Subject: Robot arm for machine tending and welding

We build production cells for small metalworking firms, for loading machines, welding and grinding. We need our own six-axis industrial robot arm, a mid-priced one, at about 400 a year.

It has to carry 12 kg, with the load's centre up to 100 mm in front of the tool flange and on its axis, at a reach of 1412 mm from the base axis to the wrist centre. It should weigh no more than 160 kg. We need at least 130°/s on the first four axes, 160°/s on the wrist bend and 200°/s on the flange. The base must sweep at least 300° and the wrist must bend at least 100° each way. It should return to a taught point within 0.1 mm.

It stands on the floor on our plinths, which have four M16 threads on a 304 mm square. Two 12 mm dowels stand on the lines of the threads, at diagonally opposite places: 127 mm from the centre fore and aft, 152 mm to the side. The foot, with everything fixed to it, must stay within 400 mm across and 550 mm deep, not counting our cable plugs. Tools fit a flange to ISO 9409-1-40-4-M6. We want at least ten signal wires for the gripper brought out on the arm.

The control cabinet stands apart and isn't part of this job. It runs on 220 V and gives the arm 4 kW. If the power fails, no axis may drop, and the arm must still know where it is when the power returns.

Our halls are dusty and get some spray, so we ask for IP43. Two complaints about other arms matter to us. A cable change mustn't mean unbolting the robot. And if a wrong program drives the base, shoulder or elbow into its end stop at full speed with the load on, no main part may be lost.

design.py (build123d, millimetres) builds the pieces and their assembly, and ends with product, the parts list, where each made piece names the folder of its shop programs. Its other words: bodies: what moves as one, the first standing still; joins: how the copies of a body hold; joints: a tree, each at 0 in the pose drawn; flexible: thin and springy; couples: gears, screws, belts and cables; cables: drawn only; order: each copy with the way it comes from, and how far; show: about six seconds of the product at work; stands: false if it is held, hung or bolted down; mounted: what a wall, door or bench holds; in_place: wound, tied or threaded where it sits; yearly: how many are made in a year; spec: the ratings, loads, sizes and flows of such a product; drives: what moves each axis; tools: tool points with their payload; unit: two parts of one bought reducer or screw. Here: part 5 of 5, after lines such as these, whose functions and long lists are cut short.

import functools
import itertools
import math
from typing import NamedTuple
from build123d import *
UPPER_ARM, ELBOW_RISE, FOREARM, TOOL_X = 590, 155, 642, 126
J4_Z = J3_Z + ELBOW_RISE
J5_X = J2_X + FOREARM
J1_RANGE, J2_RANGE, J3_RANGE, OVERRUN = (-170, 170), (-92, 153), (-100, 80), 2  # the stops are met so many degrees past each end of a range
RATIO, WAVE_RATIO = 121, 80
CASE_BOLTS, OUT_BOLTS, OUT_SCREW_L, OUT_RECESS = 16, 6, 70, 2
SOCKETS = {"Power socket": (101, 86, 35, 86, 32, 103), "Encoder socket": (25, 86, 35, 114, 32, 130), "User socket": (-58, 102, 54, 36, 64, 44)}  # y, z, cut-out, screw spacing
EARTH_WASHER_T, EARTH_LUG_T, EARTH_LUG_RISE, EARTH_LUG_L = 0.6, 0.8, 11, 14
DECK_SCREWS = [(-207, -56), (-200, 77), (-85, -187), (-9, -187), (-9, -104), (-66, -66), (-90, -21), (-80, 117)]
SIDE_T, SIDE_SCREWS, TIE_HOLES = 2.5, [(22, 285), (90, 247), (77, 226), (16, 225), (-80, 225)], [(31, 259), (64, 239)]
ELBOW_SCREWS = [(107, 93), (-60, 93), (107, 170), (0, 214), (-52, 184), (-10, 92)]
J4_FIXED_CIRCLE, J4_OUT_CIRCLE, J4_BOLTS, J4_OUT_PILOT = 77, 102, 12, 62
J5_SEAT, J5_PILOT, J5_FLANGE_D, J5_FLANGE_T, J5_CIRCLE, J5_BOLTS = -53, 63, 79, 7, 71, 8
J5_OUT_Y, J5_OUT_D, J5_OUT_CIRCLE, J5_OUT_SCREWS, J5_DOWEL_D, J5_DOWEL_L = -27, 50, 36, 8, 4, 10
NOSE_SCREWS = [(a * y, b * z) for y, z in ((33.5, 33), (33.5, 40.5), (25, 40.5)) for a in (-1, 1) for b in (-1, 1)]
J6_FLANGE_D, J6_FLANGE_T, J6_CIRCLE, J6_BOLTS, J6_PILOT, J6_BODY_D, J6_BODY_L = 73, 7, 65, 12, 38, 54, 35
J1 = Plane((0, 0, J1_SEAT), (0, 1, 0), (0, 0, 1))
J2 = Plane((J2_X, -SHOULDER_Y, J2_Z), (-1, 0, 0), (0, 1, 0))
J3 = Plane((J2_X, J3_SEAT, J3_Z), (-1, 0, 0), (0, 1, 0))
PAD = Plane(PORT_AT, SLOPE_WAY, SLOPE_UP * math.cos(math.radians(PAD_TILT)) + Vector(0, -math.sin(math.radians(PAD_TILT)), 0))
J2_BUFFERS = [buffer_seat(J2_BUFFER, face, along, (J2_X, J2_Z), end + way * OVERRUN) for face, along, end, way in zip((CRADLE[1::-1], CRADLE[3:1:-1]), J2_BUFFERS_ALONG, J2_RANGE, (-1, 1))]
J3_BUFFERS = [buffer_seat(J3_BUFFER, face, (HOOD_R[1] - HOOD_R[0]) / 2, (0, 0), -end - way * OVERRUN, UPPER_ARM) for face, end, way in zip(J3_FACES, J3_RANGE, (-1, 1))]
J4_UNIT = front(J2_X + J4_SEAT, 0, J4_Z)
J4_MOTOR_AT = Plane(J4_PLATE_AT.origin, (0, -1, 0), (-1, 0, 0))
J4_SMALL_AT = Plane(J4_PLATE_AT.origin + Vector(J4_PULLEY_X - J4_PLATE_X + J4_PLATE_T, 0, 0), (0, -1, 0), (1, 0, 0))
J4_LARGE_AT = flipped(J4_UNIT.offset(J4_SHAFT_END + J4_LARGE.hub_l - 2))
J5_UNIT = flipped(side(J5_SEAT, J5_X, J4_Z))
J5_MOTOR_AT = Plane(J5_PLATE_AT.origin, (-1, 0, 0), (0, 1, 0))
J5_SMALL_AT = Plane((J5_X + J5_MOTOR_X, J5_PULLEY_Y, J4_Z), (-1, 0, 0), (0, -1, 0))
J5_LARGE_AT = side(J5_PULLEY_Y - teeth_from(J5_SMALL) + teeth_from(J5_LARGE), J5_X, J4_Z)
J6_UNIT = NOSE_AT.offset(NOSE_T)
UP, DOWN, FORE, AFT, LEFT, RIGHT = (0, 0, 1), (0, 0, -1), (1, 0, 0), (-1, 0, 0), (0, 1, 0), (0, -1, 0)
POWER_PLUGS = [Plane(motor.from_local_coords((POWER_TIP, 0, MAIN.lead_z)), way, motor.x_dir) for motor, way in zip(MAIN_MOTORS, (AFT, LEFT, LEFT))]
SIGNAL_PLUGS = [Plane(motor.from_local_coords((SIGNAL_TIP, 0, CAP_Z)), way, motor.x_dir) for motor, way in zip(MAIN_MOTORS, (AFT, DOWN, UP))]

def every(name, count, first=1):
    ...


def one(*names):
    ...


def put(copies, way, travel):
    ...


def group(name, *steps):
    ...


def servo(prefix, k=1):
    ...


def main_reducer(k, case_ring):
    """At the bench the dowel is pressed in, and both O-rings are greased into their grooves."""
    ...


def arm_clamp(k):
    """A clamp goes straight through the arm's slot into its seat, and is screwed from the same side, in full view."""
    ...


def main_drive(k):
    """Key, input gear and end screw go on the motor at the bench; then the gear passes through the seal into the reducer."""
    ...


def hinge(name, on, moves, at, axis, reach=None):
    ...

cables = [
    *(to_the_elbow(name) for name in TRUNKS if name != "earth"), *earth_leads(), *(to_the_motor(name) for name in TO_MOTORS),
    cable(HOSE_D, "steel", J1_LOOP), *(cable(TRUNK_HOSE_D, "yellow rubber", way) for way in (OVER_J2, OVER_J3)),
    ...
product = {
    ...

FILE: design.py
    "joins": [["Box hood-1", "Box tray-1", "weld"], *([post, sheet, "weld"] for post in every("Box post", 4) for sheet in one("Box tray", "Box hood")),  # TIG seam; plug welds in the tray, stitches along the hood
              *([standoff, "Box tray-1", "press"] for standoff in every("Standoff", 4)),  # self-clinching
              ["Stop buffer-1", "Stop post-1", "press"], ["Wear strip-1", "Base-1", "glue"], *([screen, "Base-1", "glue"] for screen in every("Weep screen", 6)), ["Spool grommet-1", "Lead spool-1", "press"], ["Bearing inner ring-1", "Wrist pivot-1", "press"],
              ["Bearing outer ring-1", "Wrist body-1", "glue"],  # retaining compound of medium strength, which lets go when the pivot is drawn
              *([soft, "Turret-1", "press"] for soft in (*one("Grommet", "Lead grommet"), *every("Lip seal", 2))),
              *([soft, "Elbow housing-1", "press"] for soft in ("Lip seal-3", "Grommet-2", "Elbow grommet-1")), ["Neck grommet-1", "Forearm-1", "press"],
              *([f"Clamp insert-{k}", f"Cable clamp-{k}", "clamp"] for k in (1, 2)), ["Lead clamp insert-1", "Lead clamp-1", "clamp"], ["J5 dowel-1", "Wrist body-1", "press"],
              *([f"Output dowel-{k}", f"J{k} reducer output-1", "press"] for k in (1, 2, 3))],  # m6 in H7, tapped home and shut in by the casting
    # The ranges are the controller's. Two degrees further on, J1's lug meets the sleeve on the stop post, and the buffers of J2 and J3 meet turret and elbow.
    "joints": [
        hinge("J1", "base", "turret", J1.origin, UP, list(J1_RANGE)),
        hinge("J2", "turret", "upper arm", J2.origin, LEFT, list(J2_RANGE)),
        hinge("J3", "upper arm", "elbow", J3.origin, LEFT, list(J3_RANGE)),
        hinge("J4", "elbow", "forearm", J4_UNIT.origin, FORE, [-140, 140]),
        hinge("J5", "forearm", "wrist", (J5_X, 0, J4_Z), LEFT, [-120, 120]),
        hinge("J6", "wrist", "flange", J6_UNIT.origin, FORE, [-360, 360]),
        hinge("J1 rotor", "turret", "J1 rotor", J1.origin, UP), hinge("J2 rotor", "turret", "J2 rotor", J2.origin, LEFT), hinge("J3 rotor", "elbow", "J3 rotor", J3.origin, LEFT),
        hinge("J4 input", "elbow", "J4 input", J4_UNIT.origin, FORE), hinge("J4 rotor", "elbow", "J4 rotor", J4_MOTOR_AT.origin, FORE),
        hinge("J5 input", "forearm", "J5 input", J5_UNIT.origin, LEFT), hinge("J5 rotor", "forearm", "J5 rotor", J5_MOTOR_AT.origin, LEFT),
        hinge("J6 rotor", "wrist", "J6 rotor", J6_UNIT.origin, FORE),
    ],
    "couples": [
        *({"follows": f"J{k} rotor", "drive": f"J{k}", "ratio": ratio, "between": one(f"J{k} input gear", f"J{k} reducer output"), "unit": True} for k, ratio in ((1, -RATIO), (2, RATIO), (3, -RATIO))),
        {"follows": "J4 input", "drive": "J4", "ratio": -WAVE_RATIO, "between": one("J4 wave generator", "J4 flexspline"), "unit": True},
        {"follows": "J4 rotor", "drive": "J4 input", "between": one("J4 small pulley", "J4 large pulley"), "belt": "J4 belt-1"},
        {"follows": "J5 input", "drive": "J5", "ratio": -WAVE_RATIO, "between": one("J5 wave generator", "J5 flexspline"), "unit": True},
        {"follows": "J5 rotor", "drive": "J5 input", "between": one("J5 small pulley", "J5 large pulley"), "belt": "J5 belt-1"},
        {"follows": "J6 rotor", "drive": "J6", "ratio": -WAVE_RATIO, "between": one("J6 wave generator", "J6 flexspline"), "unit": True},
    ],
    # Rated: the lesser of the reducer's rating and motor torque x ratio x efficiency (0.8 cycloidal, 0.7 strain wave with belt). Peak: what the drive holds the current to, within the reducer's limit for starting and stopping.
    # At full reach, with the payload's centre 100 off the flange, J2 holds 474 N m, J3 163 and J5 28. At top speed, 24.8 rpm, the reducers of J2 and J3 are still rated 516 and 211.
    "drives": [
        {"joint": "J1", "by": ["Main stator-1", "Main rotor-1"], "rated": 412, "peak": 1029, "speed": 149, "brake": True},
        {"joint": "J2", "by": ["Main stator-2", "Main rotor-2"], "rated": 580, "peak": 1200, "speed": 149, "brake": True},
        {"joint": "J3", "by": ["Main stator-3", "Main rotor-3"], "rated": 245, "peak": 490, "speed": 149, "brake": True},
        {"joint": "J4", "by": ["J4 stator-1", "J4 rotor-1"], "rated": 53, "peak": 160, "speed": 148, "brake": True},
        {"joint": "J5", "by": ["J5 stator-1", "J5 rotor-1"], "rated": 29, "peak": 56, "speed": 178, "brake": True},
        {"joint": "J6", "by": ["Wrist stator-1", "Wrist rotor-1"], "rated": 10, "peak": 30, "speed": 225, "brake": True},
    ],
    "tools": [{"on": "Tool flange-1", "at": [J5_X + TOOL_X, 0, J4_Z], "payload_kg": 12}],
    "cables": cables,

    # The harness is laid in with its plugs on, before its split anchors, grommets and clamps and the covers go on. The J5 belt isn't wound: it is slipped over its pulleys with the motor plate slid in
    # Each belt is tensioned by its motor plate; J4's is gauged through its window.
    "order": [
        group("pedestal", ["Base-1"], put("Wear strip-1", UP, 170), put(every("Weep screen", 6), DOWN, 20), put("Stop post-1", UP, 80), put("Stop buffer-1", UP, 30), put("Stop screw-1", AFT, 30),
              put("Grease fitting-1", DOWN, 130), {"put": ["Grease fitting-2"], "path": [[0, -10, 0], [0, 0, -30]]}, put("Grease plug-1", LEFT, 20),
              group("turret", ["Turret-1"], main_reducer(1, "Large case ring-1"), put("@J1 unit", DOWN, 60), put(every("J1 case screw", CASE_BOLTS), DOWN, 60)),
              put("@turret", UP, 120), put(every("J1 output screw", OUT_BOLTS), DOWN, 180)),
        {"put": ["@pedestal"]},
        put("Grease plug-2", UP, 40), *main_drive(1),
        group("upper arm", ["Upper arm-1"], put(every("Grease plug", 2, 4), RIGHT, 60),
              *(put(name, seat.z_dir, 20) for name, seat in zip(every("J2 buffer", 2) + every("J3 buffer", 2), J2_BUFFERS + J3_BUFFERS)),
              main_reducer(2, "Large case ring-2"), put("@J2 unit", LEFT, 40), put(every("J2 output screw", OUT_BOLTS), LEFT, 90),
              main_reducer(3, "Small case ring-1"), put("@J3 unit", LEFT, 50), put(every("J3 output screw", OUT_BOLTS), LEFT, 90)),
        put("@upper arm", RIGHT, 120), put(every("J2 case screw", CASE_BOLTS), LEFT, 110), *main_drive(2), put("Grease plug-3", UP, 20),
        put("Elbow housing-1", LEFT, 90), put(every("J3 case screw", CASE_BOLTS), LEFT, 90), *main_drive(3), put("Grease plug-6", DOWN, 20),
        group("forearm", ["Forearm-1"], {"put": ["Neck grommet-1"], "path": [[50, 0, 0], [0, 90, 0]]}, put("Cable sleeve-1", AFT, 20), put(one("J4 circular spline", "J4 flexspline", "J4 wave generator"), AFT, 120), put(every("J4 output screw", J4_BOLTS), AFT, 110),
              put("J4 large pulley-1", AFT, 60), put("J4 set screw-1", J4_LARGE_AT.x_dir, 20),
              group("wrist", ["Wrist body-1"], put("J5 dowel-1", RIGHT, 20)), put("@wrist", FORE, 140),
              put(one("J5 circular spline", "J5 flexspline", "J5 wave generator"), RIGHT, 40), put(every("J5 case screw", J5_BOLTS), RIGHT, 30), put(every("J5 output screw", J5_OUT_SCREWS), LEFT, 110),
              group("pivot", ["Wrist pivot-1"], put(one("Bearing inner ring", "Bearing outer ring"), RIGHT, 20)), put("@pivot", LEFT, 40), put(every("Pivot screw", 4), LEFT, 30), put("Lead spool-1", LEFT, 50), put("Spool screw-1", DOWN, 45),
              group("J6 drive", [*servo("Wrist"), "Wrist rotor-1"], put("J6 wave generator-1", FORE, 30), put("J6 set screw-1", J6_UNIT.x_dir, 20),
                    group("nose", ["Nose plate-1"], put("J6 motor ring-1", AFT, 10), put("J6 case ring-1", FORE, 10)), put("@nose", FORE, 40), put(every("J6 motor screw", 2), AFT, 110),
                    put(one("J6 circular spline", "J6 flexspline"), FORE, 30), put(every("J6 case screw", J6_BOLTS), FORE, 40), put("Tool flange-1", FORE, 20), put(every("Flange screw", 6), FORE, 30)),
              put("@J6 drive", FORE, 120), put(every("Nose screw", len(NOSE_SCREWS)), FORE, 60), put("Spool grommet-1", LEFT, 40), put("Plug block-1", LEFT, 20), put(every("Plug block screw", 2), LEFT, 40),
              group("lead clamp", ["Lead clamp-1"], put("Lead clamp insert-1", RIGHT, 30)), put("@lead clamp", LEFT, 30), put(every("Lead clamp screw", 2), LEFT, 40),
              put("J5 large pulley-1", RIGHT, 30), put("J5 input set screw-1", J5_LARGE_AT.x_dir, 60),
              group("J5 drive", [*servo("J5"), "J5 rotor-1"], put("J5 motor plate-1", RIGHT, 40), put(every("J5 motor screw", 2), LEFT, 120), put("J5 small pulley-1", RIGHT, 30), put("J5 set screw-1", J5_SMALL_AT.x_dir, 40)),
              put("@J5 drive", RIGHT, 130), put(every("J5 plate screw", 4), RIGHT, 40), {"put": ["J5 belt-1"], "in_place": "wound"}),
        put("@forearm", FORE, 130), put(every("J4 case screw", J4_BOLTS), AFT, 230), put("J4 belt-1", AFT, 190),
        group("J4 drive", [*servo("J4"), "J4 rotor-1"], put("J4 motor plate-1", FORE, 40), put(every("J4 motor screw", 4), AFT, 130), put("J4 small pulley-1", FORE, 40), put("J4 set screw-2", J4_SMALL_AT.x_dir, 50)),
        put("@J4 drive", AFT, 200), put(every("J4 plate screw", 3), AFT, 180), put("Belt gasket-1", LEFT, 20), put("Belt cover-1", LEFT, 20), put(every("Belt cover screw", 2), LEFT, 20),
        put("Earth lock washer-4", AFT, 130), put("Earth lug-4", AFT, 130), put("Earth screw-3", AFT, 140),
        put("Junction block-1", AFT, 90), put(every("Junction screw", 2), AFT, 90), put("User outlet-1", LEFT, 20), put("Elbow grommet-1", LEFT, 20), put("Grommet-2", RIGHT, 30),
        put("Elbow gasket-1", AFT, 20), put("Elbow cover-1", AFT, 20), put(every("Elbow cover screw", len(ELBOW_SCREWS)), AFT, 20),
        *(put(f"{name}-{k}", way, 40) for k, way in ((1, RIGHT), (2, LEFT)) for name in ("Side gasket", "Side cover")), put(every("Side cover screw", 4), RIGHT, 40), put(every("Side cover screw", 4, 5), LEFT, 40),
        put("Earth lock washer-3", RIGHT, 60), {"put": ["Earth lug-3"], "path": [[0, -5, 0], [-EARTH_LUG_RISE, 0, 0], [0, -60, 0]]}, put("Earth screw-2", RIGHT, 70), *arm_clamp(1), *arm_clamp(2),
        *(put(f"{name}-{k}", plane.z_dir, travel) for name, planes, travel in (("Encoder plug", SIGNAL_PLUGS, 14), ("Power plug", POWER_PLUGS, 30)) for k, plane in enumerate(planes, 1)),
        put("Riser anchor-1", UP, 100), put(every("Anchor screw", 2, 5), UP, 90), put("Grommet-1", PAD.z_dir, 20), put("Lead grommet-1", UP, 40),
        put("Side plate gasket-1", RIGHT, 20), put("Side plate-1", RIGHT, 20), put(every("Side plate screw", len(SIDE_SCREWS)), RIGHT, 20),
        put("Deck gasket-1", UP, 20), put("Deck cover-1", UP, 20), put(every("Deck screw", len(DECK_SCREWS)), UP, 20),
        group("box", ["Box tray-1"], put(every("Box post", 4), AFT, 20), put("Box hood-1", UP, 170), put(every("Standoff", 4), FORE, 20)),
        put("Tray gasket-1", AFT, 20), put("@box", AFT, 40), put(every("Box screw", 4), AFT, 100), put("Entry anchor-1", AFT, 110), put(every("Anchor screw", 4), AFT, 100), put("Earth lock washer-1", AFT, 90), put("Earth lug-1", AFT, 90), put("Earth screw-1", AFT, 100),
        put("Battery board-1", AFT, 90), put(every("Board screw", 4), AFT, 90),
        group("connector plate", ["Connector plate-1"], put("Box gasket-1", FORE, 20), put(one(*SOCKETS), AFT, 20), put(every("Socket screw", 12), AFT, 40),
              put("Earth socket-1", AFT, 30), put("Earth socket washer-1", FORE, 30), put("Earth socket nut-1", FORE, 30), put("Earth lock washer-2", FORE, 20), put("Earth lug-2", FORE, 20), put("Earth socket screw-1", FORE, 20)),
        put("@connector plate", AFT, 40), put(every("Connector plate screw", 4), AFT, 20),
    ],
    "show": [{"move": {"J1": 60, "J2": 35, "J3": 10, "J5": 45}, "seconds": 1.2}, {"move": {"J2": 55, "J3": 5, "J5": 30, "J6": 90}, "seconds": 0.7},
             {"move": {"J1": 0, "J2": -10, "J3": -20, "J4": 100, "J5": -60, "J6": -90}, "seconds": 1.4}, {"move": {"J1": -90, "J2": 45, "J3": 10, "J4": -45, "J5": 70, "J6": 180}, "seconds": 1.6},
             {"move": {"J1": 0, "J2": 0, "J3": 0, "J4": 0, "J5": 0, "J6": 0}, "seconds": 1.3}],
    "stands": False, "mounted": ["Base-1"],
    "spec": {"grams": 160000, "volts": 220, "watts": 4000, "ip": 43, "mates": [["Tool flange-1", "PCD 40"]], "loads": [{"on": "Tool flange-1", "newtons": 120, "way": [0, 0, -1]}]},
}
